**Product: robot arm that stacks filled sacks on pallets, with its stand and a two-sack gripper**

**Who needs it**
- A rental firm that hires out palletizing cells by the season to feed, fertiliser and cement packers.
- Units get hard use from changing crews and move site several times a year.

**What it must do**
- Carry two 40 kg sacks at a time, each up to 850 mm long, 500 wide and 100 to 180 thick.
- Stack 800 sacks an hour.
- Fill 1,200 x 1,000 mm pallets to 1.8 m, pallet included, out to 2.8 m from its turning axis.
- Serve pallets all round. In a small bay, crews must be able to narrow the swing with hard stops.
- Keep sacks level, and turn them to suit the pattern.
- Hold arm and sacks if power or air fails.

**Where it works**
- Indoors, in thick abrasive dust. Routine care is a grease gun.

**What it must fit**
- Roller tables with 50 mm rollers at 80 mm pitch, open below and at the sides.
- The firm's other grippers, which have the ISO 9409-1-160-6-M10 pattern.
- Supply: 400 V three-phase, 10 kW; air at 0.55 MPa. The controller has its own cabinet.
- Forklift tines of 120 x 50 mm, for lifting the arm off its stand.

**Limits**
- Stand, arm and gripper: 2.3 t at most.
- Floor area: 1.7 x 1.7 m at most.
- After a move, taught positions must return without measuring.

**Business**
- 120 a year.
- Middle of the market: price matters, but a breakdown in season costs the firm more than a slightly dearer machine.
- The maker is a medium-sized machine builder. It can't grind gear teeth, and any tooling must pay for itself at this volume.

**Design reasoning**

**Where the flange has to go**

The last sack on a 1.8 m load goes in beside others, so the fingers have to open above 1.8 m. My gripper needs 0.55 m under the tool flange while it opens, so the flange must get 2.35 m up for the top layer and down to 0.7 m for the first layer on a 150 mm pallet, both at 2.8 m out.

I put the shoulder 360 mm out from the waist axis and 1,460 up, with an upper arm of 1,200 and a forearm of 1,390. The flange is 250 ahead of the wrist pivot and 125 below it. With the upper arm leaning 49.5° and the forearm 10° above level, the flange is 2,356 up and 2,891 out. At 80° lean and 37.5° droop it is 697 up and 2,895 out. The 650 mm stand is needed: without it, the arm at its limits gets 2.35 m up only at 2.40 m out.

**Keeping sacks level without a motor**

The job needs turn, reach, height and sack direction, so four driven axes. A fifth motor could level the wrist, but the 175 kg that I allow at the flange already asks 175 x 9.81 x 0.25 = 430 N m of it, before the wrist's own weight. Two chained parallelograms of rods do it passively. They also carry that overhang, so the elbow feels the load as if it hung at the wrist pivot. The front linkage goes dead with the forearm 38.9° above level (atan 250/310), so the controller stops at 25° and a pad at 25.5°.

The elbow could be driven from the shoulder by a crank and rod. Over its 130° of travel a 300 mm crank would come within 25° of dead centre, a lever of 127 mm, and the estimated 4.4 kN m holding torque would put 35 kN in the rod. Instead, motor and reducer sit on the elbow. Their 87 kg cost 87 x 9.81 x 1.2 = 1.0 kN m at the shoulder.

**Holding the arm up**

I estimate 12.2 kN m on the shoulder at full reach. The motor gives 35 N m x 192.75 x 0.85 = 5.7 kN m, and the reducer is rated for 4.9. A counterweight 0.6 m behind the axis would need (12.2 - 4.9)/(9.81 x 0.6) = 1.24 t, which breaks the mass limit. Three nested springs in a barrel pull the arm's heel instead: at 85° lean, 38.5 kN on a 248 mm lever gives 9.6 kN m. I estimate that at most 4.5 kN m is left for the drive in any pose.

The waist reducer is hollow, so cables rise through a 90 mm bore, and the motor stands beside it on a 26:110 gear pair. At full reach and load, and at the drive's full 119°/s, I estimate 9.3 kJ in the arm, which means an inertia of 2 x 9,300/2.077² = 4,300 kg m². At 800 sacks an hour a trip lasts 9 s. I allow 3.4 s for lifting, lowering and jaws, which leaves 2.8 s for each 90° swing. At full reach that asks 4,300 x 4 x 1.57/2.8² = 3.4 kN m of a 7.8 peak, and 2.7 as a root mean square over the trip, within the 3.1 rated. The flange drive has 490 N m; turning about 50 kg m² through 90° in a second asks 314.

**Stopping at half a turn**

A fixed lug as wide as the 50 mm peg, at 270 mm radius, would take 21° out of the full turn. So the peg pushes a swinging dog against one of two buffers, and the waist gets its ±180°. Each buffer has a steel tube that should fold 58 mm at 160 kN, which takes the 9.3 kJ; it is then replaced. Spare threads in the base take a buffer at 60, 90 or 120° on either side.

Shoulder and elbow have polyurethane pads, 70 x 36 x 24. They are sized for a drive stalled at its peak, not for a crash at full speed; there the controller's limits and the brakes must act first. I accepted that to keep the stops small, but a stop that breaks can bring the arm down on someone. Before release the stops must be made to take each arm's energy at full speed, outside the travel that the pallets need. Past 80° of lean there is little room for that, so the force on the lugs is to be checked.

**Fingers between rollers**

Suction leaks on dusty woven sacks, and side clamps need about 392/(2 x 0.3) = 650 N a side on a fill that gives way. I use 12 mm steel fingers at 80 pitch, ten to a jaw, which pass between the rollers and lift from below. A rubber-faced press steadies each sack from above. Weight and press put (392 + 690)/2 x 0.17 = 92 N m on each jaw. A 63 mm cylinder gives 1.7 kN x 79 mm = 135 N m, of which I count on 100.

The two stations are 960 apart, which is twelve roller pitches. Centred on the table, every finger has its full 9 mm on either side. At 970 each set would be 5 mm off, and only 4 would remain.

**Iron, steel and dust**

Base, turntable, arms, links and wrist are sand-cast ductile iron. I expect patterns to pay at 120 sets a year, and lugs, bosses and stops come with the casting. The shapes carry 1.5° of draft and 4 mm of machining stock. Walls are 9 to 12 mm over most of the hollow bodies. The stand is welded from 90 x 5 tube, and its top plate is faced after welding. Gripper plates are laser-cut aluminium, and its beams are sawn T-slot profile.

Since the maker can't grind teeth, the two gear pairs are 42CrMo4 bought tempered and finish-hobbed last, so no quench distorts them. Motors, cycloidal reducers, bearings, seals and cylinders are bought.

The rod ends, the balancer's eye and the wrist each turn on two 45 x 75 x 20 tapered roller bearings. Their seals face lip outward, so fresh grease pushes the old out and dust stays outside.

Waist and shoulder motor leads twist between two cleats. The rest share a 42.5 mm conduit through the upper arm, over the elbow and along the forearm. A rotary union passes air and signals to the gripper.

**Putting together and moving**

The waist reducer goes into the turntable, and that onto the base, on a stand open from below. Then come the shoulder drive, upper arm, balancer, forearm, elbow link, wrist, rods, wrist motor, harness and gripper. The balancer is loaded on a press, so it is changed as a unit on site. For a move, the plugs and eight M20 bolts come off and forks enter the base. Outstretched, the arm would then tip off its stand, so a strut must first lock it folded, in a pose still to be worked out that keeps its weight between the tines. A round and a diamond pin place it again, a battery keeps the encoders counting, and marks across each axis show whether it has slipped.

**Against the brief**

The model below still lacks the stronger stops, strut, setting bars, grease nipples and changed gripper that I call for. All five hold up its release. What follows on sack size, height and rollers is for the present gripper, and must be worked out again for the new one.

- Two 40 kg sacks: open until the changed gripper's weight is known; with the present one the elbow takes 4.4 of its 4.9 kN m. The gripper is estimated at 100 kg, which makes 180 at the flange, not 175, and adds 0.07 kN m there and 0.12 to the shoulder's 4.5.
- Sack size: met. The press covers 85 to 202 mm, stations are 960 apart, and about 580 mm is clear between the fingers.
- 800 an hour: missed on my estimate, and to be tested. With stations 960 apart, a 1,200 mm pallet takes the two sacks one after the other, which my 3.4 s doesn't cover. If the second adds half of that and a 1.4 s half turn, a trip takes 12.1 s, or about 600 an hour. The gripper must be changed to carry both side by side, which takes 1,000 of the 1,200 mm, and lay them at once.
- Pallet height and reach: met, 2.89 m out at both the top and the bottom layer.
- All round, with narrower stops: met for travel; the buffers' folding is to be tested.
- Level and turned: met by the rods and ±360° at the flange.
- Holding without power or air: brakes and check valves; to be tested.
- Dust: to be tested.
- Care with a grease gun: missed at the gripper's jaw and cylinder bushes and at the bush that guides the balancer's rod, which have no nipples and must get them. The arm's pivots and drives have theirs.
- Roller table: fits on paper, with 9 mm a side. The jaws' end play takes 0.5 of that, and the arm's aim and the table's place must share the rest; to be tested.
- Tool pattern: met for the screws, dowel and recess. The cable tube's collar is sunk into the recess's floor, since on top of it the collar would leave only 3 of the 6 mm of depth. The firm's grippers are to be tested for spigots longer than 6.
- 10 kW supply: to be tested.
- Air at 0.55 MPa: the jaws' 135 N m must still hold 92 after friction, which has to be measured.
- Forks: met, 130 x 62 windows; the balance of the lift is to be tested.
- Mass: estimated 1.9 t, to be weighed. Floor area: met, 1.48 m square.
- Taught positions after a move: missed at a new site, where nothing sets the roller table and pallets to the stand. Bars pinned to its floor plate must do so. Their reach, and how they take hold of the table and the pallets' places, have to be worked out with the firm. The arm's own return is to be tested.
- Price: not costed. Quotes must also show that the patterns pay for themselves.

The balancer springs worry me most. At full lean their wire sees 800 of the 840 MPa that it is preset to bear, so the first set goes on a rig. Its fatigue life must be worked out before that, since the stress swings between 340 MPa with the arm upright and 720 at a pallet's far bottom corner. The upper arm's hubs and the forearm's posts are thick enough to risk shrinkage, so I'll have the first castings cut open there.

design.py (build123d, millimetres) builds the pieces and their assembly, and ends with product, the parts list, where each made piece names the folder of its shop programs. Part 1 of 5:

FILE: design.py
"""Four-axis sack palletizer on its pedestal, with a twin-sack finger gripper."""

import math
from functools import cache
from typing import NamedTuple

from build123d import *


# ---------------------------------------------------------------- skeleton
# Links are drawn in their plane of motion: x along the link, z along the pivots, toward the motors' side.
WAIST, LEAN, DROOP = -15, 25, 42.5
UPPER, FORE = 1200, 1390
SHOULDER_OUT, SHOULDER_UP = 360, 440  # from the turntable's origin
REAR_SIDE, FRONT_SIDE = (-530, 300), (310, 250)  # short sides of the two parallelograms
FLANGE_OUT, FLANGE_DOWN = 250, 125  # from the wrist pivot
TRUNNION = (-320, 430)
HEEL = 260
LEAN_RANGE, FOLD_RANGE, DROOP_RANGE = (-40, 85), (25, 155), (-25, 105)  # the controller's limits: upper arm, angle between the arms, forearm below level
OVERRUN = 0.5  # degrees past a limit at which its stop pad touches
# The planes of the links, from the forearm's
UPPER_Z, LINK_Z, REAR_ROD_Z, FRONT_ROD_Z, BALANCER_Z = -195, -345, -271, -194, -150

DRAFT, STOCK, LEAD = 1.5, 4, 1  # of castings: degrees, machining stock, lead-in of seats
BREAK, RIM_BREAK, CAST_ROUND = 0.5, 1, 2  # edges that a hand meets: chamfers on plate and tube and on faced bosses, radius where they stay as cast
PLAY = 0.03  # comes off spigots and pins that slide into H7 seats
TIGHT, SNUG = 0.04, 0.01  # bushes and roller bearings in their seats; thin ball bearings on their k5 journals
PITCH = {3: 0.5, 4: 0.7, 5: 0.8, 6: 1, 8: 1.25, 10: 1.5, 12: 1.75, 16: 2, 20: 2.5, 24: 2}  # M24 has the fine pitch
CLEAR = {3: 3.4, 4: 4.5, 5: 5.5, 6: 6.6, 8: 9, 10: 11, 12: 13.5, 16: 17.5, 20: 22, 24: 26}
HEAD = {3: 5.5, 4: 7, 5: 8.5, 6: 10, 8: 13, 10: 16, 12: 18, 16: 24, 20: 30}
CORD, GROOVE_WIDE, GROOVE_DEEP = 2.5, 3, 2  # O-rings are squeezed 20% and fill 82% of their grooves
TOOLING, FLAT = 8.5, 4  # holes by which the large castings are screwed to the machine's table, and flats that they stand on
PAD, PAD_BACK, PAD_SCREWS = (70, 36, 24), 4, [(-20, 0), (20, 0)]  # stop pads on steel backs: a drive stalled at its peak puts 25 MPa on one
MARK, MARK_NICK, MARK_SCREWS = (32, 14, 2), (3, 5), [(-10, 0), (10, 0)]  # zero marks: a pair across each axis, lined up at calibration

# ---------------------------------------------------------------- pedestal
PED, PED_HIGH, PED_TUBE, PED_WALL = 1100, 650, 90, 5
FLOOR, FLOOR_T, TOP_T, TOP_HOLE = 1480, 12, 23, 420
TOP_SKIM, TOP_ISLAND = 2, (400, 320)  # milled off after welding, all round an island under the base
RAIL_VENT = (75, 10)  # from the middle, diameter
BRACE, BRACE_WALL, BRACE_RUN = 40, 3, 240
GUSSET, GUSSET_T, GUSSET_TOE = 190, 12, 40
ANCHOR_ROW, ANCHOR_END, ANCHOR_MID = 630, 690, 230

# ---------------------------------------------------------------- base
FOOT_X, FOOT_Y, FOOT_T, FOOT_CORNER = 475, 480, 35, 110
BASE_LOW, BASE_TOP, BASE_HIGH, BASE_WALL, BASE_CORNER = (458, 374), (395, 340), 310, 10, 50  # half sizes
NECK, NECK_TOP, NECK_CUP, NECK_SEAT, NECK_FLOOR = 460, 365, 396, 340, 310
BASE_ROOF, BOX_BACK = 22, 335  # a wall shuts the connector box off from the open base
LEDGE_Z, LEDGE_Y, LEDGE_T, CONDUIT_X, CLEAT_X = 100, -295, 12, 0, -105  # behind that wall the conduit and the motors' leads are clamped under a ledge
ENTRY, ENTRY_X, ENTRY_RIM = (202, 78, 17), -61, 15  # the frame that seals them into the wall
GASKET, REBATE = (12, 8), (13, 5.8)  # the panel's foam strip, and the rebate that squeezes it 28%
FORK_X, FORK_Z, FORK_W, FORK_H = 322, 236, 130, 62
BOX_W, BOX_HIGH, BOX_FRONT, BOX_RIM = 420, 302, 540, 26
PANEL_T, PANEL_EDGE = 4, 4
FOOT_BOLTS = [(sx * x, sy * 420) for x in (265, 370) for sx in (-1, 1) for sy in (-1, 1)]
# A round and a diamond pin to DIN 6321 place the base, and let the two pitches differ by 0.3
FOOT_DOWELS, FOOT_HOLE, DOWEL_HEAD, DOWEL_SHANK, DOWEL_PRESS, DOWEL_LAND = [(317, 420), (-317, -420)], 16.1, (16, 22), (12, 12), 0.02, 3.5
NICHE_Y, NICHE_TOP, NICHE_R = 348, 184, 24  # the recesses behind the bolts
MARK_POST, OUTLET_Z, CARRIER_RING = (301, 337), 326, 235  # the zero mark's post, the waist's grease outlet, the O-ring under its carrier
PLUGS = {"Power": (-153, 20, 120), "Encoder": (-66, 18, 93), "Tool": (22, 18, 60)}  # x, y on the panel and length: sizes 24B, 16B and 6B
PLUG_W, GLAND_NUTS, GLAND_LONG = 43, {"Power": 46, "Encoder": 36, "Tool": 33}, 34
AIR_INLET, VENT_AT = (112, 50), (112, -16)
BOARD, BOARD_AT, BOARD_PITCH, BOARD_LIFT = (80, 60), (110, -60), (70, 50), 10
BOARD_PLUGS = [(-22, 0), (18, 0)]  # battery, encoders
BATTERY_AT, EARTH_AT = (-20, -85), (-150, -95)

# ---------------------------------------------------------------- waist stop: a peg under the turntable swings a dog against one of two buffers
# At full speed, reach and load the arm brings 9.3 kJ. A buffer's tube takes that by folding 58 mm at 160 kN, and is then replaced.
STOP_BLOCK, STOP_PITCH, NOSE_T = (44, 90, 40), 46, 8
CRUSH_TUBE, CRUSH_WALL, CRUSH_HOLE = (90, 70, 40), 4, 20  # the hole starts the first fold, at 200 kN
PEG, PEG_R, PEG_IN, PEG_OUT, PEG_BOSS = 50, 270, 70, 52, (118, 86, 78)  # the peg then feels 160 kN, and yields at 220
DOG_AT, DOG_LONG, DOG_HALF, DOG_T, DOG_PIN, DOG_SWING, DOG_PAD = (0, -495), 258, 25, 24, (25, 50, 20, 27), 13.5, 175
DOG_BOSS, DOG_PLAY = (70, 8), 0.4  # the dog is ground on both sides, and lies on a boss that is faced with its pin's seat
SPARE_LIMITS, SPARE_R, SPARE_LEAD = (60, 90, 120), 275, 30  # to narrow the swing to these, a buffer is screwed square across the peg's way

# ---------------------------------------------------------------- turntable
TABLE_Z = PED_HIGH + NECK_TOP + 5
SKIRT, SKIRT_HIGH, DRUM, DRUM_HIGH, TABLE_WALL = 585, 88, 500, 166, 12
WAIST_SEAT, WAIST_RING, GEAR_ROOM, HUMP = 55, 92, 150, 212  # heights
HUMP_D, CENTRE_BOSS = 234, 176
DRUM_WALL = 20
CORBEL = [(205, 84, 8), (262, 84, 8), (333, 146, 8), (205, 146, 8)]  # under the shoulder's shelf
HUB_D, HUB_FACE, HUB_WALL, HUB_SEAT = 356, 100, 32, -25  # the housings of the shoulder and elbow reducers
RIM_D, RIM_TOP = 310, 130
CHEEK_IN, CHEEK_T, CHEEK_BOSS = 172, 30, 212  # from the balancer's plane
STOP_R, STOP_IN, STOP_OUT, STOP_Z = 195, 167, 222, -108  # the shoulder's stop lugs
NEAR_CLAMP, FAR_CLAMP, CLAMP_LEAN = (-255, 316), (-215, 296), 75
RIB_X, CHEEK_HOLES = 178, [(x, 540) for x in (-293, -245, -197)]
CLEAT_AT, CLEAT_PITCH, CLEAT_SCREWS, MOTOR_LEADS = (300, 92), 20, [(-50, 0), (50, 0)], (14, 8)  # grips the waist and shoulder motors' leads

# ---------------------------------------------------------------- arms
UPPER_HALF, UPPER_WALL, UPPER_PAD, UPPER_BOSS, HEEL_BOSS = 80, 10, 90, 268, 110
UPPER_OUTLINE = [(0, 0, 166), (540, -3630, -3500), (UPPER, 0, 176), (580, 3115, -3000)]
CORE_HOLES, CORE_HOLE, HUB_OPENING, HUB_PAD = (380, 860), 70, 200, 30
BLOCK_R, BLOCK_HALF, BLOCK_TOP, BLOCK_PAD_Z = 218, 34, 116, 100  # the elbow's stop block
UPPER_TAB, UPPER_TAB_X = (18, 38, 4), 930  # a small raised pad below it
LUG_HALF, LUG_TOP, LUG_ROOT, PAD_Z = 26, 162, (-56, 76), 124  # the shoulder's stop lug
SUMP, SUMP_FLOOR, SUMP_OUTLET, RIB = 110, 48, 60, 24  # grease pockets behind the carriers, and ribs under the stops
FORE_HALF, FORE_TAPER, FORE_WALL, FORE_TIP = 72, 0.6, 9, 61
FORE_OUTLINE = [(0, 0, HUB_D / 2), (430, -362, -330), (800, -2510, -2500), (1285, -132, -100), (FORE, 0, 60), (1350, 20, 58), (300, -3312, 3500)]
FORE_WINDOWS, FORE_WINDOW = [(330, 70), (740, 72), (1180, 40)], 56
ROD_POST_X, ROD_POST, FORE_LUG_Z = 600, (80, 54, -214), -111  # on which the front rod lands, near its eye, with the forearm raised
# Lowered, the forearm stops with a post on the elbow link's tail, pad on pad: 48 kN from the stalled drive, 80 from full speed and load
TAIL_POST_AT, TAIL_POST, TAIL_LUG, TAIL_HALF = (255, 90), (86, 84, -312), (76, 38, 64), (66, 30)
HORN_TOP, FOLD_LUG = 20, 50  # the elbow's stop lugs: near end of the one, thickness of the other
FORE_LAND = (130, 333, -25, 125)  # a low step on its near side, under the distributor
FORE_SADDLE = [(1010, 100, 8), (1150, 70, 8), (1153, 86, 5), (1013, 117, 5)]  # a raised pad on its back
JUNCTION_AT, CLAMP_AT, GUARD_AT, GUARD_LONG, CLAMP_PAD, GUARD_PAD = (215, 0), (520, 48), (1070, 48), 180, 76, 68
CONDUIT = 42.5  # corrugated, NW 36: its five leads and one hose fill 45% of the bore
CLAMP_LONG, CLAMP_WIDE, CLAMP_HIGH, CLAMP_PITCH, STRAP, STRAP_T = 30, 78, 54, 60, (30, -120, 155), 4
LINK_HALF, LINK_WEB, LINK_RIM, LINK_HUB = 28, 12, 16, 212
LINK_OUTLINE = [(0, 0, 115), (*FRONT_SIDE, 50), (-60, 1462, -1200), (*REAR_SIDE, 50), (-560, -295, -510)]
LINK_NEAR, LINK_FAR, LINK_RIB = 36, -58, (-3, -13)
LINK_CLAMP = (230, 299)
ROD_HALF, ROD_WEB, ROD_BOW, ROD_WIDE, FRONT_ROD_WIDE, FRONT_ROD_SHIFT = 26, 7, 120, 96, 72, 8
ROD_BRIDGE = 50  # between a rod's two pockets
FRONT_ROD_FLOOR = 2  # the front rod has its pockets on the far side only

# ---------------------------------------------------------------- pivots: a pin in a boss, two bearings in an eye
EYE_D, EYE_HALF, EYE_GAP, EYE_RIB, BOSS = 114, 35, 4, 3, 70
PIVOT_BEARING, LINK_BEARING = (45, 75, 20, 15.5), (80, 125, 29, 22)  # ISO 355, 32009 X and 32016 X: bore, outside, width of whole and cone, of cup
PIVOT_ABUTMENT, LINK_ABUTMENT, RIB_BORE = 52, 90, 68  # spacers and ribs stay clear of the cages
PIN_HEAD, PIN_HEAD_T, PIN_BODY, PIN_PCD, PIN_THREAD, CENTRE_HOLE = 94, 14, 55, 75, 40, 4
CAP_D, CAP_T, CAP_PCD = 104, 5, 92
PIVOT_SEAL_T, LINK_SEAL_T = 8, 9  # the lips of the pivots' seals face outward: they let old grease out, and no dust in
LONG_BOSS = FRONT_ROD_Z - EYE_HALF - EYE_GAP - LINK_Z + BOSS // 2
STUB_D, STUB_T, STUB_PCD, STUB_BORE, STUB_SEAL, STUB_THREAD = 256, 20, 230, 50, 100, 75
LINK_CAP, LINK_CAP_T, LINK_CAP_PCD, CAP_SEAL, STUB_END, CONDUIT_HOLE = 172, 14, 152, (70, 90, 10), 17, 50

# ---------------------------------------------------------------- balancer
SHELL, SHELL_WALL, SHELL_BACK, SHELL_FRONT, SHELL_CAP, SHELL_NOSE = 273, 9, -395, 313, 12, 7
TRUNNION_BOSS, TRUNNION_IN, TRUNNION_OUT = 80, 128, 164
TRUNNION_FLOAT = 0.5  # a side, from faces that are cut after welding: the shell finds the plane of the heel's eye
PULL_ROD, PULL_THREAD, PULL_FLATS, EYE_NECK, SPRING_PLATE, SPRING_SEAT = 40, 24, (36, 20, 50), 85, 20, 307
# Together 76 N/mm: 16.5 kN upright and 38.5 kN at full lean, where each still has 5 mm or a quarter of its wire between its coils.
# The wire sees 340 MPa upright, 720 at a pallet's far bottom corner and 800 at the limit.
SPRINGS = {"Outer": (245, 26, 10, 875), "Inner": (185, 19, 13, 855), "Core": (139, 14, 17, 835)}  # outside, wire, active coils, free length
RUN_OUT, ROD_END = 4, 32  # of the pull rod's threads, and its length in the eye
SPRING_FITTED, SPRING_STEP, DISC_HUB, NUT_ROOM = 617, 10, 40, (56, 30)  # each spring is centred on a step at both ends
GUIDE_TAPE, LID_THREAD = (10, 2.5), (260, 3, 20)  # wide, thick; diameter, pitch, long
EYEBOLT_X, NIPPLE_X = -85, -290

# ---------------------------------------------------------------- wrist
BOWL_OUTLINE = [(140, -108, 30), (338, 0, 140), (140, 108, 30)]
BOWL_FLOOR, BOWL_DECK, BOWL_ROOM, BOWL_RIM, BOWL_WALL = -52, 45, 20, 185, 10
WRIST_SKIRT, WRIST_SEAT, WRIST_RING = 262, -60, -28
FORK_IN, FORK_OUT, STRUT_Y, STRUT_WIDE = 65, 135, (100, 136), 52
SLEEVE_PLAY = 0.1  # the near lug places the wrist shaft, and the far one may stand 0.07 out of line
ROD_BOSS_Y = -FRONT_ROD_Z - EYE_HALF - EYE_GAP - BOSS
WRIST_BOX, WRIST_BOX_AT, GLAND_AT, GLAND_D, GLAND_TURN = (80, 50, 115), (240, -88), (50, -44, 85), 54, -50
WRIST_CLAMP, WRIST_CLAMP_TURN, TRAY_Z, TRAY_T, TRAY_SCREWS = (170, -330), -14, -44, 6, [(175, -148), (265, -148)]  # the tray that carries the conduit
UNION, UNION_Z, UNION_FOOT = (56, 62), 63, -61  # rotary union on the wrist tube
FLANGE_D, FLANGE_T, FLANGE_PCD, FLANGE_PILOT = 200, 20, 160, 100  # ISO 9409-1-160-6-M10

# ---------------------------------------------------------------- gripper: x along the beams, z = 0 at the flange
MOUNT, MOUNT_T, MOUNT_SCREWS = (330, 290), 12, (115, 148)
BEAM, BEAM_LONG, BEAM_Y, TIE, TIE_Y = 60, 1600, 115, (40, 80), 95
SLOT, SLOT_LIP, SLOT_WIDE, SLOT_DEEP = 8.2, 4, 16, 11
PROFILE_CORNER, BEAM_CELL, CELL_AT, END_CAP = 1, 14, 19, (4, 10)  # broken corners; a beam's corner cells; thickness of its end caps, and length of their pegs
STATION, HANGER_X, ARM_X, CYLINDER_X, PLATE_T = 480, 202, 180, 95, 20  # the stations are twelve roller pitches apart
JAW_Y, JAW_Z, JAW_SHAFT, JAW_OPEN = 250, -195, 22, 41
LEVER, JAW_STROKE = 84, 60
CROSS_PIN, CROSS_HEAD = (8, 40, 6, 11), (13, 5.5, 2.2)  # shoulder screws ISO 7379 pin the lever and the arms to a jaw's shaft
FINGER, FINGERS, FINGER_PITCH, FINGER_R = 12, 10, 80, 24
FINGER_TOP, FINGER_LEAN, FINGER_LEGS = (62, -28), 30, (156, 162, 220)  # from the jaw's shaft
FINGER_TURNS = (64, 54)
BAR, BAR_LONG, BARS = 25, 790, (28, 106)  # places down the fingers' upper leg
CYLINDER, CYLINDER_BACK, CYLINDER_FRONT, CYLINDER_PIN, CYLINDER_PIVOT = 74, 195, 35, 20, 45
PRESS, PRESS_BODY, PRESS_BORE, PRESS_Z, BRIDGE_T, FACING_T = (560, 240), (54, 120, 175), 40, -336, 10, 5
PRESS_DOWN, PRESS_UP = 65, 60  # its stroke each way: it bears on sacks from 80 to 200 thick
VALVES, VALVES_X = (90, 150, 75), -750
COUPLING, COUPLING_X, COUPLING_PITCH = (40, 52, 26), -230, 32  # where the gripper's hose and lead plug in
JAW_PLAY, JAW_FLANGE, EDGE_STOCK = 0.08, 1.5, 1  # running play and flange of the gripper's bushes; milled off the edges that hangers and brackets stand on


class Reducer(NamedTuple):
    """A cycloidal reducer. z = 0 is its seat in the housing, and the output face lies toward +z."""
    pilot: float
    flange: float
    flange_t: float
    back: float
    out: float
    carrier: float
    case_screws: tuple  # circle, count, thread
    carrier_screws: tuple
    hollow: float
    dowel: float  # from the axis


class Motor(NamedTuple):
    """A servo motor. z = 0 is its flange's face, and the shaft points to -z."""
    square: float
    long: float
    flange_t: float
    spigot: float
    pcd: float
    screw: int
    shaft: float
    shaft_long: float
    collar: float
    key: tuple  # wide, high, long
    end_screw: int
    o_ring: float


class GearPair(NamedTuple):
    """A motor's pinion and the centre gear on a hollow reducer's input sleeve."""
    module: float
    pinion: int
    wheel: int
    wide: float
    sleeve: tuple  # flange, its thickness, its face from the reducer's seat
    screws: tuple
    hub: tuple  # diameter, height of the bearing's seat
    bearing: tuple
    tube: tuple  # outside, inside
    seal: tuple

    @property
    def centres(self):
        return self.module * (self.pinion + self.wheel) / 2

    @property
    def journal(self):
        return self.bearing[0] + SNUG


# Drives
# Reducers have the outside sizes of their class, with one circle of screws on case and carrier
RV320C = Reducer(383, 440, 35, 37, 85, 340, (412, 16, 12), (270, 12, 16), 104, 135)
RV500N = Reducer(284, 325, 32, 57, 80, 240, (304, 24, 12), (170, 18, 16), 0, 108)  # the carrier's screws pass 25 kN m by friction, the case's 33
RV50C = Reducer(182, 222, 25, 38, 49, 140, (204, 8, 10), (124, 8, 10), 42, 0)
LARGE = Motor(180, 335, 20, 114.3, 200, 12, 35, 100, 20, (10, 8, 63), 10, 128)
SMALL = Motor(130, 275, 12, 110, 145, 8, 22, 58, 10, (6, 6, 36), 6, 118)
WAIST_GEARS = GearPair(2.5, 26, 110, 33, (170, 13, 58), (150, 6, 8), (128, 50), (120, 150, 16), (100, 90), (100, 125, 12))
WRIST_GEARS = GearPair(2, 26, 84, 20, (84, 8, 48), (70, 4, 5), (56, 38), (50, 65, 7), (40, 32), (40, 56, 7))
# Servo gears are case hardened and ground. These are cut from tempered 42CrMo4 and finish-hobbed last, to grade 7, so that no quench spoils them
# for their 12 m/s. The flanks see 400 MPa at rated torque and 640 at the peak, of the 700 that they bear
BACKLASH, GEAR_RECESS = 0.12, 3
INPUT_END, CRANK_BORES = 35, (200, 3, 26)  # tip of an arm's input gear; circle, count and size of the openings in the waist's carrier
# Its pilot centres a carrier, and a diamond pin to DIN 6321 C only clocks it: their distance may differ by 0.07 either way from the carrier's.
# The pin's seat is reamed in the pilot's set-up, and takes 0.055 of that at most
CLOCK_HEAD, CLOCK_SHANK, CLOCK_LAND, CLOCK_ZONE = (10, 10), (6, 9), 2.5, 0.11


# ================================================================ modelling aids
STANDS = (Align.CENTER, Align.CENTER, Align.MIN)
FLIP = Rot(180, 0, 0)
MIDDLE = [(0, 0)]


def polar(r, degrees):
    return r * math.cos(math.radians(degrees)), r * math.sin(math.radians(degrees))


def circle(pcd, count, start=0, at=(0, 0)):
    return [(at[0] + x, at[1] + y) for x, y in (polar(pcd / 2, start + 360 * k / count) for k in range(count))]


def corners(x, y, at=(0, 0)):
    return [(at[0] + sx * x, at[1] + sy * y) for sx, sy in ((1, 1), (-1, 1), (-1, -1), (1, -1))]


def face(origin, out, x=(1, 0, 0)):
    """The plane of a face that looks toward `out`."""
    return Plane(origin, x_dir=x, z_dir=out)


def above(z, at=(0, 0)):
    return face((*at, z), (0, 0, 1))


def below(z, at=(0, 0)):
    return face((*at, z), (0, 0, -1))


def lathed(*profile):
    """The solid that a closed run of (diameter, z) sweeps about z."""
    with BuildPart() as part:
        with BuildSketch(Plane.XZ):
            Polygon(*[(d / 2, z) for d, z in profile], align=None)
        revolve(axis=Axis.Z)
    return part.part


def stepped(z, *steps, bore=False, edge=0.5):
    """The (diameter, z) run of a shaft or bore from z upward: steps are (diameter, length), and outer edges are chamfered."""
    run, sign = [], 1 if bore else -1
    for k, (d, long) in enumerate(steps):
        free = [not 0 <= n < len(steps) or sign * (steps[n][0] - d) > 2 * edge for n in (k - 1, k + 1)]
        run += [(d + 2 * sign * edge, z), (d, z + edge)] if free[0] else [(d, z)]
        z += long
        run += [(d, z - edge), (d + 2 * sign * edge, z)] if free[1] else [(d, z)]
    return run


class Turned(NamedTuple):
    outside: list
    inside: list = []

    def solid(self):
        return lathed(*self.outside, *(self.inside[::-1] or [(0, self.outside[-1][1]), (0, self.outside[0][1])]))


class Bores(NamedTuple):
    """Equal holes, seats or spot faces, which run from a face into the metal."""
    face: Plane
    at: list
    d: float
    depth: float
    lead: float = 0
    thread: str = ""  # "blind" or "through"

    @property
    def places(self):
        return [self.face.location * Pos(*xy) for xy in self.at]

    @property
    def mouths(self):
        return [place.position for place in self.places]

    def cutters(self):
        run = [(self.d + 2 * self.lead, 0), (self.d, -self.lead)] if self.lead else [(self.d, 0)]
        run, end = run + [(self.d, -self.depth)], -self.depth
        if self.thread == "blind":
            core, end = self.d - PITCH[self.d], end - 3 * PITCH[self.d]
            run += [(core, -self.depth), (core, end)]
        cutter = lathed((0, 0), *run, (0, end))
        return [place * cutter for place in self.places]


class Rims(Bores):
    """Chamfers, `lead` wide, round the outside of equal round faces."""

    def cutters(self):
        d, c = self.d, self.lead
        cutter = lathed((d - 3 * c, c / 2), (d + c, c / 2), (d + c, -1.5 * c))
        return [place * cutter for place in self.places]


class Groove(NamedTuple):
    """An O-ring's groove, which runs from a face into the metal."""
    face: Plane
    outer: float
    inner: float
    depth: float

    @property
    def middle(self):
        return self.face.location * Pos(0, 0, -self.depth / 2)

    def cutters(self):
        return [self.face.location * lathed((self.inner, 0), (self.inner, -self.depth), (self.outer, -self.depth), (self.outer, 0))]


def face_groove(on, inside):
    return Groove(on, inside + CORD + GROOVE_WIDE, inside + CORD - GROOVE_WIDE, GROOVE_DEEP)


def motor_groove(on, motor):
    return face_groove(on, motor.o_ring)


def collar_groove(z, rv):
    """On a cable tube, where it stands in a reducer's bore."""
    return Groove(above(z), rv.hollow, rv.hollow - 2 * GROOVE_DEEP, GROOVE_WIDE)


def tapped(on, at, d, depth):
    return Bores(on, at, d, depth, thread="blind")


def tapped_through(on, at, d, depth):
    return Bores(on, at, d, depth, thread="through")


def faced(on, d, at=MIDDLE, stock=STOCK):
    """The stock that is milled off a cast face."""
    return Bores(on.offset(stock), at, d, stock)


def boss_rim(on, d, at=MIDDLE, wide=RIM_BREAK):
    """The broken edge of a faced boss that is d across at the parting."""
    return Rims(on, at, d - 2 * slope(on.origin.Z), wide, wide)


def counterbored(on, at, d, through, lead=0):
    return Bores(on, at, CLEAR[d], through), Bores(on, at, HEAD[d] + 1.5, d + 1, lead)


def countersunk(on, at, d, through):
    return Bores(on, at, CLEAR[d], through, (2.24 * d - CLEAR[d]) / 2)


def bore(*features):
    """Takes the features out of the part that is being built."""
    add([cutter for feature in features for cutter in feature.cutters()], mode=Mode.SUBTRACT)


def belt(wheels, inset=0):
    """The outline of a belt laid anticlockwise round wheels (x, y, radius); a negative radius presses it in."""
    hubs, runs, edges = [(Vector(x, y), r - inset) for x, y, r in wheels], [], []
    for (a, ra), (b, rb) in zip(hubs, hubs[1:] + hubs[:1]):
        way, sine = (b - a).normalized(), (ra - rb) / (b - a).length
        out = way * sine + Vector(way.Y, -way.X) * math.sqrt(1 - sine * sine)
        runs.append((a + out * ra, b + out * rb))
    for (p, q), (r, _) in zip(runs, runs[1:] + runs[:1]):
        edges += [Edge.make_line(p, q), Edge.make_tangent_arc(q, q - p, r)]
    return Face(Wire(edges))


def oblong(x0, x1, y0, y1, r):
    """Wheels for a rectangle with round corners."""
    return [(x1 - r, y0 + r, r), (x1 - r, y1 - r, r), (x0 + r, y1 - r, r), (x0 + r, y0 + r, r)]


def slab(wheels, z0, z1, edge=0, inset=0):
    """A cast body on a belt outline, drafted both ways from the parting at z = 0, with rounded edges."""
    with BuildPart() as part:
        extrude(belt(wheels, inset), z1, taper=DRAFT)
        add(extrude(belt(wheels, inset), -z0, taper=DRAFT, mode=Mode.PRIVATE).mirror(Plane.XY))
        if edge:
            ends = part.faces().sort_by(Axis.Z)
            fillet(ends[0].edges() + ends[-1].edges(), edge)
    return part.part


def slope(high):
    return abs(high) * math.tan(math.radians(DRAFT))


def swung(x, y, degrees):
    return tuple(Vector(x, y).rotate(Axis.Z, degrees))[:2]


def flank(at, angle, z, turn=0):
    """At height z, the drafted side of a slab whose outline passes through `at` and looks along `angle`. Its x is level, until turned."""
    out = Vector(*polar(1, angle))
    on = face(Vector(*at, z) - out * slope(z), out + Vector(0, 0, math.copysign(slope(1), z)), (*polar(1, angle + 90), 0))
    return Plane(on.location * Rot(0, 0, turn))


def boss(d, z0, z1, at=(0, 0)):
    """A round cast boss, d across at the parting."""
    waist = [(d, 0)] if z0 < 0 < z1 else []
    return Pos(*at) * lathed((0, z0), (d - 2 * slope(z0), z0), *waist, (d - 2 * slope(z1), z1), (0, z1))


def round_end(body, end, axis=Axis.Z):
    """Rounds the edge of a boss's lower (0) or upper (-1) end, which stays as cast."""
    return body.fillet(CAST_ROUND, body.faces().sort_by(axis)[end].edges())


def chamfer_end(body, end, axis=Axis.Z, left=CAST_ROUND):
    """Chamfers such an end that is faced later, so that some of the chamfer is left when the stock is gone."""
    return body.chamfer(STOCK + left, None, body.faces().sort_by(axis)[end].edges())


def sharp_edges(body):
    """Where two faces don't run into each other smoothly."""
    sides = {}
    for side in body.faces():
        for edge in side.edges():
            sides.setdefault(edge, []).append(side.normal_at(edge @ 0.5))
    return [edge for edge, normals in sides.items() if normals[0].get_angle(normals[-1]) > 20]


def pocket_mouths(body):
    """The edges round the pockets in a slab's two sides."""
    ends = body.faces().sort_by(Axis.Z)
    return [edge for side in (ends[0], ends[-1]) for wire in side.inner_wires() for edge in wire.edges()]


def recess(wheels, floor, top, edge, inset=0, draft=6):
    """A drafted pocket from its floor up past `top`."""
    with BuildPart() as part:
        extrude(Pos(0, 0, top + 1) * belt(wheels, inset), top + 1 - floor, dir=(0, 0, -1), taper=draft)
        fillet(part.faces().sort_by(Axis.Z)[0].edges(), edge)
    return part.part


def block(x0, x1, y0, y1, z0, z1):
    return Solid.make_box(x1 - x0, y1 - y0, z1 - z0, Plane((x0, y0, z0)))


def prism(outline, on, z0, z1):
    """A belt outline drawn on a plane and run from z0 to z1 along its normal."""
    return Solid.extrude(on.offset(z0).location * belt(outline), on.z_dir * (z1 - z0))


def plate(outline, thick, *holes):
    """A flat piece on z = 0."""
    with BuildPart() as part:
        extrude(outline, thick, dir=(0, 0, 1))
        if holes:
            bore(*holes)
    return part.part


def outer_edges(flat):
    """The edges round a flat piece's two sides."""
    sides = flat.faces().filter_by(Axis.Z).sort_by(Axis.Z)
    return [edge for side in (sides[0], sides[-1]) for edge in side.outer_wire().edges()]


def eased(blank):
    """A flat piece that is too large to tumble, with those edges broken."""
    with BuildPart() as part:
        add(blank)
        chamfer(outer_edges(part), BREAK)
    return part.part


def disc(d):
    return Face(Wire.make_circle(d / 2))


def polygon(points):
    return Face(Wire.make_polygon(points))


def turned(profile, *holes):
    with BuildPart() as part:
        add(profile.solid())
        if holes:
            bore(*holes)
    return part.part


def machined(casting, room, features):
    """A casting less its cored room, with its seats and holes."""
    with BuildPart() as part:
        add(casting)
        add(room, mode=Mode.SUBTRACT)
        bore(*features.values())
    return part.part


# ================================================================ features that several links share
CORED = 10  # a seat is cast so much smaller across


def screw_circle(pattern, at=(0, 0)):
    pcd, count, _ = pattern
    return circle(pcd, count, 180 / count, at)


def carrier_circle(rv, at=(0, 0)):
    """The screws of an arm's carrier leave two gaps, through which a grease way can pass."""
    pcd, count, _ = rv.carrier_screws
    return screw_circle(rv.carrier_screws, at) if rv.hollow else [xy for k, xy in enumerate(circle(pcd, count + 2, 0, at)) if k % (count // 2 + 1)]


def motor_screws(motor):
    return circle(motor.pcd, 4, 45)


PIN_SCREWS, CAP_SCREWS, STUB_SCREWS = circle(PIN_PCD, 6), circle(CAP_PCD, 4, 45), circle(STUB_PCD, 8, 22.5)
LINK_CAP_SCREWS, CLAMP_SCREWS = circle(LINK_CAP_PCD, 6), [(0, -CLAMP_PITCH / 2), (0, CLAMP_PITCH / 2)]
GREASE_R = 122


def pin_seat(name, on, long):
    """A boss's face, bore and threads for a flanged pin."""
    return {f"{name} face": faced(on, EYE_D + 4), f"{name} bore": Bores(on, MIDDLE, PIN_BODY, long + 1, LEAD), f"{name} screws": tapped(on, PIN_SCREWS, 8, 18)}


def eye_seats(name, at, cap, half=EYE_HALF, deep=EYE_HALF - EYE_RIB):
    """An eye's two faces and bearing seats; cap: the side (1 or -1) that takes the cap, or 0."""
    seats = {}
    for side, on, sign in (("near", above(half, at), 1), ("far", below(-half, at), -1)):
        seats[f"{name} {side} face"] = faced(on, EYE_D + 4)
        seats[f"{name} {side} seat"] = Bores(on, MIDDLE, PIVOT_BEARING[1] - TIGHT, deep, LEAD)
        seats[f"{name} {side} rib"] = Bores(on.offset(-deep), MIDDLE, RIB_BORE, half - deep + 0.5)
        if sign == cap:
            seats[f"{name} cap screws"] = tapped(on, CAP_SCREWS, 5, 13)
    return seats


def pad_seat(on):
    return tapped(on, PAD_SCREWS, 6, 14)


def mark_seat(on):
    """For a zero mark, whose nick points to -y."""
    return tapped(on, MARK_SCREWS, 3, 8)


def grease_way(name, on, d, long):
    """A thread for a nipple or plug, and the drilling behind it."""
    return {f"{name} way": Bores(on, MIDDLE, d - PITCH[d], long), name: tapped(on, MIDDLE, d, d + 4)}


def core_pin(d, z0, z1, at=(0, 0)):
    return Solid.make_cylinder(d / 2, z1 - z0, Plane((*at, z0)))


EYE_CORE = PIVOT_BEARING[1] - CORED
PRINT = 40  # cores run so far out of the metal


def hub_seats(at):
    """A shoulder or elbow housing: the motor on its near face, the reducer in its far one."""
    near, far, rv = above(HUB_FACE, at), below(HUB_SEAT, at), RV500N
    return {
        "motor face": faced(near, RIM_D - 14),
        "spigot": Bores(near, MIDDLE, LARGE.spigot, HUB_WALL + 1, LEAD),
        "motor screws": tapped(near, motor_screws(LARGE), LARGE.screw, 18),
        "groove": motor_groove(near, LARGE),
        "grease": tapped_through(near, [(0, GREASE_R), (0, -GREASE_R)], 8, HUB_WALL + 1),
        "reducer face": faced(far, rv.flange + 4),
        "reducer pilot": Bores(far, MIDDLE, rv.pilot, 22, LEAD),
        "reducer screws": tapped(far, screw_circle(rv.case_screws), 12, 21),
    }


def hub_room(at, mouth):
    """The room in such a housing, open toward -z from `mouth`."""
    pilot, floor, ring = RV500N.pilot, HUB_FACE - HUB_WALL, HUB_SEAT - STOCK
    return Pos(*at) * lathed((0, mouth), (RV500N.flange + 8, mouth), (RV500N.flange + 8, ring), (pilot - CORED, ring), (pilot - CORED, HUB_SEAT + 18),
                             (pilot + 4, HUB_SEAT + 21), (pilot + 4, floor - 6), (pilot - 8, floor), (LARGE.spigot - CORED, floor),
                             (LARGE.spigot - CORED, HUB_FACE + PRINT), (0, HUB_FACE + PRINT))


# ================================================================ base
PANEL = face((0, -BOX_FRONT, BOX_HIGH / 2), (0, -1, 0))
PANEL_SCREWS = [(x, y * (BOX_HIGH - BOX_RIM) / 2) for x in (-197, -66, 66, 197) for y in (-1, 1)]
ENTRY_FACE = face((ENTRY_X, -BOX_BACK, LEDGE_Z - CLAMP_HIGH / 2), (0, -1, 0))
ENTRY_SCREWS = corners((ENTRY[0] - ENTRY_RIM) / 2, (ENTRY[1] - ENTRY_RIM) / 2)
# A buffer's x runs from the face of its nose, through the tube, to its block.
BLOCK_SCREWS, BLOCK_START = [(STOP_BLOCK[0] / 2, side * STOP_PITCH / 2) for side in (-1, 1)], NOSE_T + CRUSH_TUBE[0]
BUFFERS = [Pos(*DOG_AT, BASE_HIGH) * Rot(0, 0, -side * DOG_SWING) * Pos(side * DOG_HALF, DOG_PAD) * Rot(0, 0, 90 - 90 * side) for side in (1, -1)]
SPARE_TURN = math.degrees(math.asin((PEG / 2 + SPARE_LEAD) / PEG_R))
SPARE_BUFFERS = [Rot(0, 0, -side * (limit + OVERRUN + SPARE_TURN)) * Pos(-side * SPARE_LEAD, SPARE_R, BASE_HIGH) * Rot(0, 0, 90 - 90 * side) for side in (1, -1) for limit in SPARE_LIMITS]
STOP_SCREWS, SPARE_STOPS = ([tuple((place * Pos(BLOCK_START + x, y)).position)[:2] for place in buffers for x, y in BLOCK_SCREWS] for buffers in (BUFFERS, SPARE_BUFFERS))
DOG_FACE, DOG_SEAT = above(BASE_HIGH + DOG_BOSS[1], DOG_AT), DOG_PIN[1] - DOG_T - DOG_PLAY
TUBE_SCREWS, TUBE_CORE = circle(136, 4, 45), RV320C.hollow - 2 * STOCK
BASE_CUTS = {
    "foot": Bores(below(-STOCK), MIDDLE, 3 * FOOT_Y, STOCK),
    "carrier pilot": Bores(above(NECK_SEAT + 5), MIDDLE, RV320C.carrier, 5, LEAD),
    "tube face": faced(below(NECK_FLOOR), 164),
    "tube bore": Bores(below(NECK_FLOOR), MIDDLE, RV320C.hollow, NECK_SEAT - NECK_FLOOR, LEAD),
    "tube screws": tapped(below(NECK_FLOOR), TUBE_SCREWS, 6, 14),
    "carrier holes": Bores(below(NECK_FLOOR), screw_circle(RV320C.carrier_screws), CLEAR[16], NECK_SEAT - NECK_FLOOR),
    "carrier spots": faced(below(NECK_FLOOR), 28, screw_circle(RV320C.carrier_screws)),
    "bolt holes": Bores(above(FOOT_T), FOOT_BOLTS, CLEAR[20], FOOT_T),
    "bolt spots": faced(above(FOOT_T), 40, FOOT_BOLTS, 2),
    "panel screws": tapped(PANEL, PANEL_SCREWS, 6, 11),
    "entry screws": tapped(ENTRY_FACE, ENTRY_SCREWS, 6, BASE_WALL + 2),
    "clamp screws": tapped_through(face((CONDUIT_X, LEDGE_Y, LEDGE_Z), (0, 0, -1), (0, 1, 0)), CLAMP_SCREWS, 6, LEDGE_T),
    "cleat screws": tapped_through(face((CLEAT_X, LEDGE_Y, LEDGE_Z), (0, 0, -1), (-1, 0, 0)), CLEAT_SCREWS, 6, LEDGE_T),
    "dowels": Bores(above(FOOT_T + 2), FOOT_DOWELS, FOOT_HOLE, FOOT_T + 2),
    "carrier dowel": Bores(above(NECK_SEAT), [(RV320C.dowel, 0)], CLOCK_SHANK[0], NECK_SEAT - NECK_FLOOR + STOCK),
    "inner groove": face_groove(above(NECK_SEAT), LARGE.o_ring),
    "outer groove": face_groove(above(NECK_SEAT), CARRIER_RING),
    "sump": Bores(above(NECK_SEAT), [(-CRANK_BORES[0] / 2, 0)], 24, NECK_SEAT - OUTLET_Z + 8),
    **grease_way("outlet", face((-NECK / 2 - 1, 0, OUTLET_Z), (-1, 0, 0), (0, 1, 0)), 16, (NECK - CRANK_BORES[0]) / 2),
    "block screws": tapped(above(BASE_HIGH), STOP_SCREWS, 20, 30),
    "spare stops": tapped_through(above(BASE_HIGH), SPARE_STOPS, 20, BASE_ROOF + 1),
    "dog face": faced(DOG_FACE, DOG_BOSS[0] + 4),
    "dog seat": Bores(DOG_FACE, MIDDLE, DOG_PIN[0], DOG_SEAT),
    "dog pin": tapped(DOG_FACE.offset(-DOG_SEAT), MIDDLE, DOG_PIN[2], DOG_PIN[3] + 4),
    "mark": mark_seat(above(NECK_TOP - 1, (0, MARK_POST[1] - 13))),
    "tooling": Bores(above(BASE_HIGH), corners(300, 230), TOOLING, BASE_ROOF + 1),
}


def pyramid(inset, z0, z1, edge):
    """The base's tapered body, or the room inside it."""
    def outline(z):
        x, y = (low + (top - low) * z / BASE_HIGH - inset for low, top in zip(BASE_LOW, BASE_TOP))
        return Pos(0, 0, z) * belt(oblong(-x, x, -y, y, BASE_CORNER - inset))
    with BuildPart() as part:
        loft([outline(z0), outline(z1)], ruled=True)
        fillet(part.faces().sort_by(Axis.Z)[-1].edges(), edge)
    return part.part


def niches(wall=0):
    """The recesses behind the foot's bolts, or with `wall` the metal round them."""
    def outline(x):
        half, r = FORK_W / 2 - 4 + wall, NICHE_R + wall
        return [(x + half - 4, FOOT_T + 8 - wall, 4), (x + half - r, NICHE_TOP - NICHE_R, r), (x - half + r, NICHE_TOP - NICHE_R, r), (x - half + 4, FOOT_T + 8 - wall, 4)]
    return [prism(outline(x), Plane.XZ, *sorted((side * (NICHE_Y - wall), side * BASE_LOW[1]))) for x in (-FORK_X, FORK_X) for side in (-1, 1)]


@cache
def base_casting():
    x, y, cut, root = FOOT_X - 20, FOOT_Y - 20, FOOT_CORNER - 12, BASE_HIGH - 14
    foot = [(x - cut, -y, 20), (x, cut - y, 20), (x, y - cut, 20), (x - cut, y, 20), (cut - x, y, 20), (-x, y - cut, 20), (-x, cut - y, 20), (cut - x, -y, 20)]
    with BuildPart() as part:
        extrude(Pos(0, 0, -STOCK) * belt(foot), FOOT_T + 2 + STOCK, taper=DRAFT)
        fillet(part.faces().sort_by(Axis.Z)[-1].edges(), 5)
        add(pyramid(0, 0, BASE_HIGH, 14))
        add(niches(), mode=Mode.SUBTRACT)
        extrude(Pos(0, 0, root) * belt(oblong(-BOX_W / 2 + 2, BOX_W / 2 - 2, -430, -300, 12)), BASE_HIGH - root, taper=DRAFT)  # deck of the waist stop
        extrude(Pos(*DOG_AT, root) * disc(DOG_BOSS[0]), DOG_FACE.origin.Z + STOCK - root, taper=DRAFT)
        extrude(Pos(0, 0, root) * belt(oblong(-24, 24, *MARK_POST, 5)), NECK_TOP - 1 - root, taper=DRAFT)
        box = extrude(Pos(0, 0, -STOCK) * belt(oblong(-BOX_W / 2 - 8, BOX_W / 2 + 8, -BOX_FRONT - 40, -300, 20)), BOX_HIGH + STOCK, taper=DRAFT, mode=Mode.PRIVATE)
        add(box.fillet(8, box.faces().sort_by(Axis.Z)[-1].edges()) & block(-BOX_W, BOX_W, -BOX_FRONT, 0, -STOCK, BASE_HIGH))
        add(lathed((0, 300), (NECK + 8, 300), (NECK + 8, BASE_HIGH), (NECK + 2, BASE_HIGH + 3), (NECK, NECK_TOP - 3), (NECK - 6, NECK_TOP),
                   (NECK_CUP + 2, NECK_TOP), (NECK_CUP, NECK_SEAT + 5), (0, NECK_SEAT + 5)))
    return part.part


def box_mouth():
    """Wheels for the middle line of the panel's gasket."""
    x, y = BOX_W / 2 - BOX_RIM, BOX_HIGH / 2 - BOX_RIM
    return oblong(-x, x, -y, y, 28)


@cache
def base_room():
    roof, half = BASE_HIGH - BASE_ROOF, BOX_W / 2
    long, high = (size / 2 - ENTRY_RIM for size in ENTRY[:2])
    with BuildPart() as part:
        add(pyramid(BASE_WALL, -PRINT, roof, 6))
        add([*niches(BASE_WALL), block(-half - 8, half + 8, -BOX_FRONT, BASE_WALL - BOX_BACK, -STOCK, BASE_HIGH)], mode=Mode.SUBTRACT)
        add(prism(oblong(CLEAT_X - 65, CONDUIT_X + 45, -BOX_BACK, LEDGE_Y + 20, 6), Plane.XY, LEDGE_Z, LEDGE_Z + LEDGE_T), mode=Mode.SUBTRACT)
        add(prism(oblong(BASE_WALL - half, half - BASE_WALL, 12 - BOX_HIGH / 2, BOX_HIGH / 2 - BASE_ROOF + 2, 36), PANEL, BOX_BACK - BOX_FRONT, -BOX_RIM))
        for holes in (BASE_CUTS["block screws"], BASE_CUTS["dog pin"]):  # bosses keep the stop's threads blind
            add([core_pin(2.2 * holes.d, at.Z - holes.depth - 18, BASE_HIGH, (at.X, at.Y)) for at in holes.mouths], mode=Mode.SUBTRACT)
        for inset, deep in ((REBATE[0] / 2, BOX_RIM + 1), (-REBATE[0] / 2, REBATE[1])):
            extrude(PANEL.offset(-deep).location * belt(box_mouth(), inset), deep + PRINT, dir=PANEL.z_dir)
        add(prism(oblong(-long, long, -high, high, 8), ENTRY_FACE, -BASE_WALL - 1, 1))
        for x in (-FORK_X, FORK_X):
            add(prism(oblong(x - FORK_W / 2, x + FORK_W / 2, FORK_Z - FORK_H / 2, FORK_Z + FORK_H / 2, 8), Plane.XZ, -BASE_LOW[1], BASE_LOW[1]))
        add(lathed((0, roof - 1), (NECK - 70, roof - 1), (NECK - 120, NECK_FLOOR - STOCK), (TUBE_CORE, NECK_FLOOR - STOCK), (TUBE_CORE, NECK_TOP + 20), (0, NECK_TOP + 20)))
    return part.part


def make_base():
    return machined(base_casting(), base_room(), BASE_CUTS)


# ================================================================ turntable: y up from the skirt's edge, z toward the motors
SHOULDER = (SHOULDER_OUT, SHOULDER_UP)
EAR = (SHOULDER_OUT + REAR_SIDE[0], SHOULDER_UP + REAR_SIDE[1])
EAR_Z = REAR_ROD_Z + EYE_HALF + EYE_GAP
UPRIGHT = Rot(-90, 0, 0)  # turns z up, in a link's plane
BACK_STOP, FRONT_STOP = OVERRUN - LEAN_RANGE[0], -OVERRUN - LEAN_RANGE[1]  # where the upper arm's lug points as its pads touch
STOP_FACE = LUG_HALF - slope(PAD_Z) + PAD[2] - slope(UPPER_Z + PAD_Z)
GEAR_FLOAT = 1  # over the outer ring of a centre gear's bearing, which slides in its seat


def level(y, up=1, z=0):
    return face((0, y, z), (0, up, 0))

TABLE_CUTS = {
    "skirt": faced(level(0, -1), SKIRT + 4),
    "waist face": faced(level(WAIST_SEAT, -1), RV320C.flange + 10),
    "waist pilot": Bores(level(WAIST_SEAT, -1), MIDDLE, RV320C.pilot, WAIST_RING - WAIST_SEAT + 1, LEAD),
    "waist screws": tapped(level(WAIST_SEAT, -1), screw_circle(RV320C.case_screws), 12, 23),
    "gear bearing": Bores(level(GEAR_ROOM, -1), MIDDLE, WAIST_GEARS.bearing[1] + PLAY, 26 + GEAR_FLOAT, LEAD),
    "seal face": faced(level(HUMP), CENTRE_BOSS + 4),
    "waist motor face": faced(level(HUMP, 1, WAIST_GEARS.centres), HUMP_D + 4),
    "seal": Bores(level(HUMP), MIDDLE, WAIST_GEARS.seal[1], WAIST_GEARS.seal[2], LEAD),
    "waist spigot": Bores(level(HUMP, 1, WAIST_GEARS.centres), MIDDLE, LARGE.spigot, 21, LEAD),
    "waist motor screws": tapped(level(HUMP, 1, WAIST_GEARS.centres), motor_screws(LARGE), LARGE.screw, 18),
    "waist groove": motor_groove(level(HUMP, 1, WAIST_GEARS.centres), LARGE),
    "waist grease": tapped_through(level(DRUM_HIGH - 3), [(70, 150), (130, 130)], 8, 26),  # inlet and air vent: the outlet is under the reducer, in the base
    "peg face": faced(level(0, -1, -PEG_R), PEG_BOSS[0] + 6),
    "peg": Bores(level(0, -1, -PEG_R), MIDDLE, PEG, PEG_IN, LEAD),
    "waist mark": mark_seat(face((0, 10, -PEG_R - PEG_BOSS[1] / 2), (0, 0, -1), (-1, 0, 0))),
    "shoulder mark": mark_seat(flank((SHOULDER_OUT, SHOULDER_UP + STOP_OUT), 90, STOP_Z + 10)),
    "cleat": tapped(flank((RIB_X, CLEAT_AT[0]), 180, CLEAT_AT[1]), CLEAT_SCREWS, 6, 14),
    "cheek holes": tapped(above(BALANCER_Z + CHEEK_IN + CHEEK_T), CHEEK_HOLES, 8, 14),
    **hub_seats(SHOULDER),
    **pin_seat("near trunnion", above(BALANCER_Z + CHEEK_BOSS, TRUNNION), CHEEK_BOSS - CHEEK_IN),
    **pin_seat("far trunnion", below(BALANCER_Z - CHEEK_BOSS, TRUNNION), CHEEK_BOSS - CHEEK_IN),
    **pin_seat("ear", above(EAR_Z + BOSS, EAR), BOSS),
    "near clamp": tapped(face((*NEAR_CLAMP, BALANCER_Z + CHEEK_IN + CHEEK_T), (0, 0, 1), (*polar(1, CLAMP_LEAN), 0)), CLAMP_SCREWS, 6, 14),
    "far clamp": tapped(below(BALANCER_Z - CHEEK_IN - CHEEK_T, FAR_CLAMP), CLAMP_SCREWS, 6, 14),
    "upright tooling": Bores(level(SKIRT_HIGH), [polar(268, angle) for angle in (-124, -56, 25, 42, 59, 76, -140, -156)], TOOLING, 30),
    "level tooling": Bores(above(20), [(245, 205), (320, 195), (245, 255)], TOOLING, 50),
}


def drum(d, y0, y1, edge):
    """An upright drum whose top falls away from the parting."""
    with BuildPart() as part:
        add(UPRIGHT * core_pin(d, y0, y1 + 1))
        add(slab(oblong(-d, d, -d, y1, 20), -d, d), mode=Mode.INTERSECT)
        fillet([e for e in part.edges() if e.bounding_box().min.Y > y1 - 20 and e.geom_type != GeomType.LINE], edge)
    return part.part


def yoke():
    """The arch that carries the balancer's trunnions and the rear rod's ear."""
    side = [(-225, 80, 10), (-105, 80, 10), (-105, 190, 10), (433, 560, -600), (-162, 700, 10), (-270, 670, 20), (-280, 610, 36), (-376, 540, -60), (*TRUNNION, 59), (-400, 160, -155)]
    def arch(half, shoulder, crown, top, knee, foot, r):
        return [(half - r, -20, r), (half - r, shoulder, r), (crown, top - r, r), (-crown, top - r, r), (r - half, shoulder, r), (r - half, knee, r), (foot, -20, r)]
    across = face((0, 0, BALANCER_Z), (-1, 0, 0), (0, 0, 1))
    with BuildPart() as part:
        add(prism(side, Plane.XY, BALANCER_Z - CHEEK_BOSS, BALANCER_Z + CHEEK_BOSS))
        add(prism(arch(CHEEK_IN + CHEEK_T, 548, 74, 678, 250, 80, 30), across, 0, 500), mode=Mode.INTERSECT)
        add(prism(arch(CHEEK_IN, 540, 62, 652, 256, 104, 14), across, 0, 500) - block(-118, 0, 0, 204, -500, 500), mode=Mode.SUBTRACT)
        fillet(sharp_edges(part.part), CAST_ROUND)
        for side, end in ((-1, 0), (1, -1)):
            add(chamfer_end(core_pin(EYE_D - 8, *sorted(BALANCER_Z + side * z for z in (CHEEK_IN + 5, CHEEK_BOSS + STOCK)), TRUNNION), end))
        add(prism([(-262, 672, 14), (-164, 672, 14), (*EAR, 50)], Plane.XY, EAR_Z + 16, EAR_Z + BOSS - 12))
        add(chamfer_end(round_end(core_pin(EYE_D, EAR_Z, EAR_Z + BOSS + STOCK, EAR), 0), -1) & block(-500, 0, 0, EAR[1] + EYE_D / 2 - FLAT, -500, 0))
    return part.part


def shoulder_lugs():
    """The back lug is a long saddle on the hub's ring, with a flat on top for the zero mark. The front one stands on the web."""
    y, top = STOP_FACE + 8, STOP_OUT - 8
    saddle = [(*swung(STOP_IN + 3, y, BACK_STOP), 8), (*swung(top - 4, y, BACK_STOP), 8), (*polar(STOP_OUT - 24, 70), 24), (22, top, 8), (-22, top, 8),
              (*polar(STOP_IN + 10, 100), 8), (0, 0, -STOP_IN)]
    front = oblong(STOP_IN - 3, STOP_OUT - 4, -STOP_FACE - 60, -STOP_FACE, 8)
    return [Pos(*SHOULDER) * slab(saddle, STOP_Z, 40, 3), Pos(*SHOULDER) * Rot(0, 0, FRONT_STOP) * slab(front, STOP_Z, 10, 3)]


def peg_boss():
    """It swells the skirt's far side, and carries the zero mark"""
    long, wide, high = PEG_BOSS
    return prism([(side * (long - wide) / 2, PEG_R, wide / 2) for side in (-1, 1)], level(0), -STOCK, high)


@cache
def turntable_casting():
    front = [(333, 152, 13), (SHOULDER_OUT + 130, SHOULDER_UP - 96, 13)]
    with BuildPart() as part:
        add([chamfer_end(drum(SKIRT, -STOCK, SKIRT_HIGH, 6), 0, Axis.Y), drum(DRUM, 40, DRUM_HIGH, 6)])
        add(UPRIGHT * round_end(prism([(0, 0, CENTRE_BOSS / 2), (0, -WAIST_GEARS.centres, HUMP_D / 2)], Plane.XY, 70, HUMP - 2), -1))
        add([UPRIGHT * chamfer_end(core_pin(d - 6, HUMP - 3, HUMP + STOCK, (0, y)), -1, left=RIM_BREAK) for d, y in ((CENTRE_BOSS, 0), (HUMP_D, -WAIST_GEARS.centres))])
        add(slab(oblong(120, 347, 136, 160, 9), -22, 205, 3))  # shelf
        add(slab(CORBEL, -20, 122))
        add(slab([(130, 150, 9), (335, 152, 8), (*SHOULDER, 165)], -22, 8, CAST_ROUND))  # web
        add(slab(front, -22, RIM_TOP - 5, 4))
        add([slab(oblong(RIB_X, RIB_X + 32, 145, 400, 10), -22, 122, 4), slab(oblong(275, 295, 145, 300, 8), -10, 104, 3)])  # ribs
        ring = round_end(boss(HUB_D, HUB_SEAT - STOCK, RIM_TOP), 0) - lathed((0, HUB_FACE + STOCK), (RIM_D - 8, HUB_FACE + STOCK), (RIM_D, RIM_TOP), (0, RIM_TOP))
        add(Pos(*SHOULDER) * ring.fillet(6, ring.faces().sort_by(Axis.Z)[-1].edges()))
        add(shoulder_lugs())
        add(peg_boss())
        add(yoke())
    return part.part


@cache
def turntable_room():
    skirt, ring, pilot = SKIRT - 2 * TABLE_WALL, WAIST_SEAT - STOCK, RV320C.pilot - CORED
    gears, bearing, seal = DRUM - 2 * DRUM_WALL, WAIST_GEARS.bearing[1] - CORED, WAIST_GEARS.seal[1] - CORED
    with BuildPart() as part:
        add(UPRIGHT * lathed((0, -PRINT), (skirt, -PRINT), (skirt, 62), (skirt - 12, 68), (DRUM - 24, 68), (DRUM - 40, ring), (pilot, ring), (pilot, WAIST_RING),
                             (gears - 12, WAIST_RING), (gears, WAIST_RING + 6), (gears, GEAR_ROOM - 24), (gears - 140, GEAR_ROOM), (bearing, GEAR_ROOM),
                             (bearing, GEAR_ROOM + 32), (seal, GEAR_ROOM + 40), (seal, HUMP + PRINT), (0, HUMP + PRINT)))
        add(Pos(0, 0, WAIST_GEARS.centres) * UPRIGHT * lathed((0, WAIST_RING + 4), (170, WAIST_RING + 4), (170, HUMP - 28), (154, HUMP - 20),
                                                              (LARGE.spigot - CORED, HUMP - 20), (LARGE.spigot - CORED, HUMP + PRINT), (0, HUMP + PRINT)))
        add(peg_boss(), mode=Mode.SUBTRACT)
        add(UPRIGHT * core_pin(PEG - CORED, -PRINT, PEG_IN - STOCK, (0, PEG_R)))
    pins = [core_pin(PIN_BODY - CORED, BALANCER_Z - CHEEK_BOSS - 20, BALANCER_Z + CHEEK_BOSS + 20, TRUNNION), core_pin(PIN_BODY - CORED, EAR_Z - 20, EAR_Z + BOSS + 20, EAR)]
    return [part.part, hub_room(SHOULDER, HUB_SEAT - PRINT), *pins]


def make_turntable():
    return machined(turntable_casting(), turntable_room(), TABLE_CUTS)


# ================================================================ upper arm
HEEL_Z = BALANCER_Z - EYE_HALF - EYE_GAP - UPPER_Z
HUBS = [(0, 0), (UPPER, 0)]
CARRIER_SCREWS = [xy for hub in HUBS for xy in carrier_circle(RV500N, hub)]
BLOCK_X, TAB_TOP = UPPER - BLOCK_R, UPPER_HALF + UPPER_TAB[2]
PAD_FACES = [flank((LUG_HALF, -STOP_R), 0, PAD_Z, 90), flank((-LUG_HALF, -STOP_R), 180, PAD_Z, 90), flank((BLOCK_X, -BLOCK_HALF), -90, BLOCK_PAD_Z)]
HUB_ENDS = [(-UPPER_OUTLINE[0][2], -1), (UPPER + UPPER_OUTLINE[2][2], 1)]
UPPER_CUTS = {
    "carrier pilots": Bores(above(UPPER_PAD + 5), HUBS, RV500N.carrier, 5, LEAD),
    "carrier holes": Bores(above(UPPER_PAD), CARRIER_SCREWS, CLEAR[16], HUB_PAD),
    "carrier spots": faced(below(UPPER_PAD - HUB_PAD), 28, CARRIER_SCREWS, 2),
    "far faces": faced(below(-UPPER_PAD), UPPER_BOSS + 4, HUBS),
    "openings": Bores(below(-UPPER_PAD), HUBS, HUB_OPENING, 27, LEAD),
    "far screws": tapped_through(below(-UPPER_PAD), [(x + hub[0], y) for hub in HUBS for x, y in STUB_SCREWS], 10, 27),
    **pin_seat("heel", below(HEEL_Z - BOSS, (0, HEEL)), BOSS),
    "far rims": boss_rim(below(-UPPER_PAD), UPPER_BOSS, HUBS),
    "heel rim": boss_rim(below(HEEL_Z - BOSS, (0, HEEL)), HEEL_BOSS),
    **{f"pad {k + 1}": pad_seat(on) for k, on in enumerate(PAD_FACES)},
    **{f"groove {k + 1}": face_groove(above(UPPER_PAD, hub), LARGE.o_ring) for k, hub in enumerate(HUBS)},
    **{name: cut for k, (x, way) in enumerate(HUB_ENDS)
       for name, cut in grease_way(f"outlet {k + 1}", face((x - way, 0, SUMP_OUTLET), (way, 0, 0), (0, 1, 0)), 16, abs(x - HUBS[k][0]) - SUMP / 2 + 4).items()},
    "dowels": Bores(above(UPPER_PAD), [(RV500N.dowel, 0), (UPPER - RV500N.dowel, 0)], CLOCK_SHANK[0], HUB_PAD + 2),
    "shoulder mark": mark_seat(face((STOP_OUT + 10, 0, UPPER_HALF), (0, 0, 1), (0, -1, 0)))._replace(depth=UPPER_WALL, thread="through"),
    "elbow mark": mark_seat(face((UPPER - HUB_D / 2 - 18, 0, BLOCK_TOP), (0, 0, 1), (0, 1, 0))),
    "tooling": Bores(above(TAB_TOP), [(1025, 62), (UPPER_TAB_X, 0), (230, 70), (230, -70)], TOOLING, 2 * TAB_TOP),
}


@cache
def upper_arm_casting():
    with BuildPart() as part:
        add(slab(UPPER_OUTLINE, -UPPER_HALF, UPPER_HALF, 20))
        add([round_end(boss(UPPER_BOSS, -UPPER_PAD - STOCK, UPPER_PAD + 5, hub), -1) for hub in HUBS])
        add([Pos(*hub) * lathed((0, SUMP_FLOOR), (SUMP - 4, SUMP_FLOOR), (SUMP, UPPER_PAD + 6), (0, UPPER_PAD + 6)) for hub in HUBS], mode=Mode.SUBTRACT)
        add(slab([(-95, 95, 20), (140, 120, 20), (0, HEEL, 48)], -30, 3, 2))
        add(round_end(boss(HEEL_BOSS, HEEL_Z - BOSS - STOCK, HEEL_Z, (0, HEEL)), -1))
        add(slab(oblong(-LUG_HALF, LUG_HALF, -STOP_OUT, 2 - STOP_IN, 6), -1, LUG_TOP, 1))
        add(slab([(-100, -120, 8), (-LUG_HALF + 6, 6 - STOP_OUT, 8), (LUG_HALF - 6, 6 - STOP_OUT, 8), (LUG_HALF + 4, -150, 8)], *LUG_ROOT, 3))  # the lug's gusset
        add(slab(oblong(BLOCK_X - PAD[0] / 2, BLOCK_X + PAD[0] / 2, -BLOCK_HALF, BLOCK_HALF, 8), -1, BLOCK_TOP, 2))
        x, y, _ = (size / 2 + slope(TAB_TOP) for size in UPPER_TAB)
        add(slab(oblong(UPPER_TAB_X - x, UPPER_TAB_X + x, -y, y, 6), -1, TAB_TOP))
    return part.part
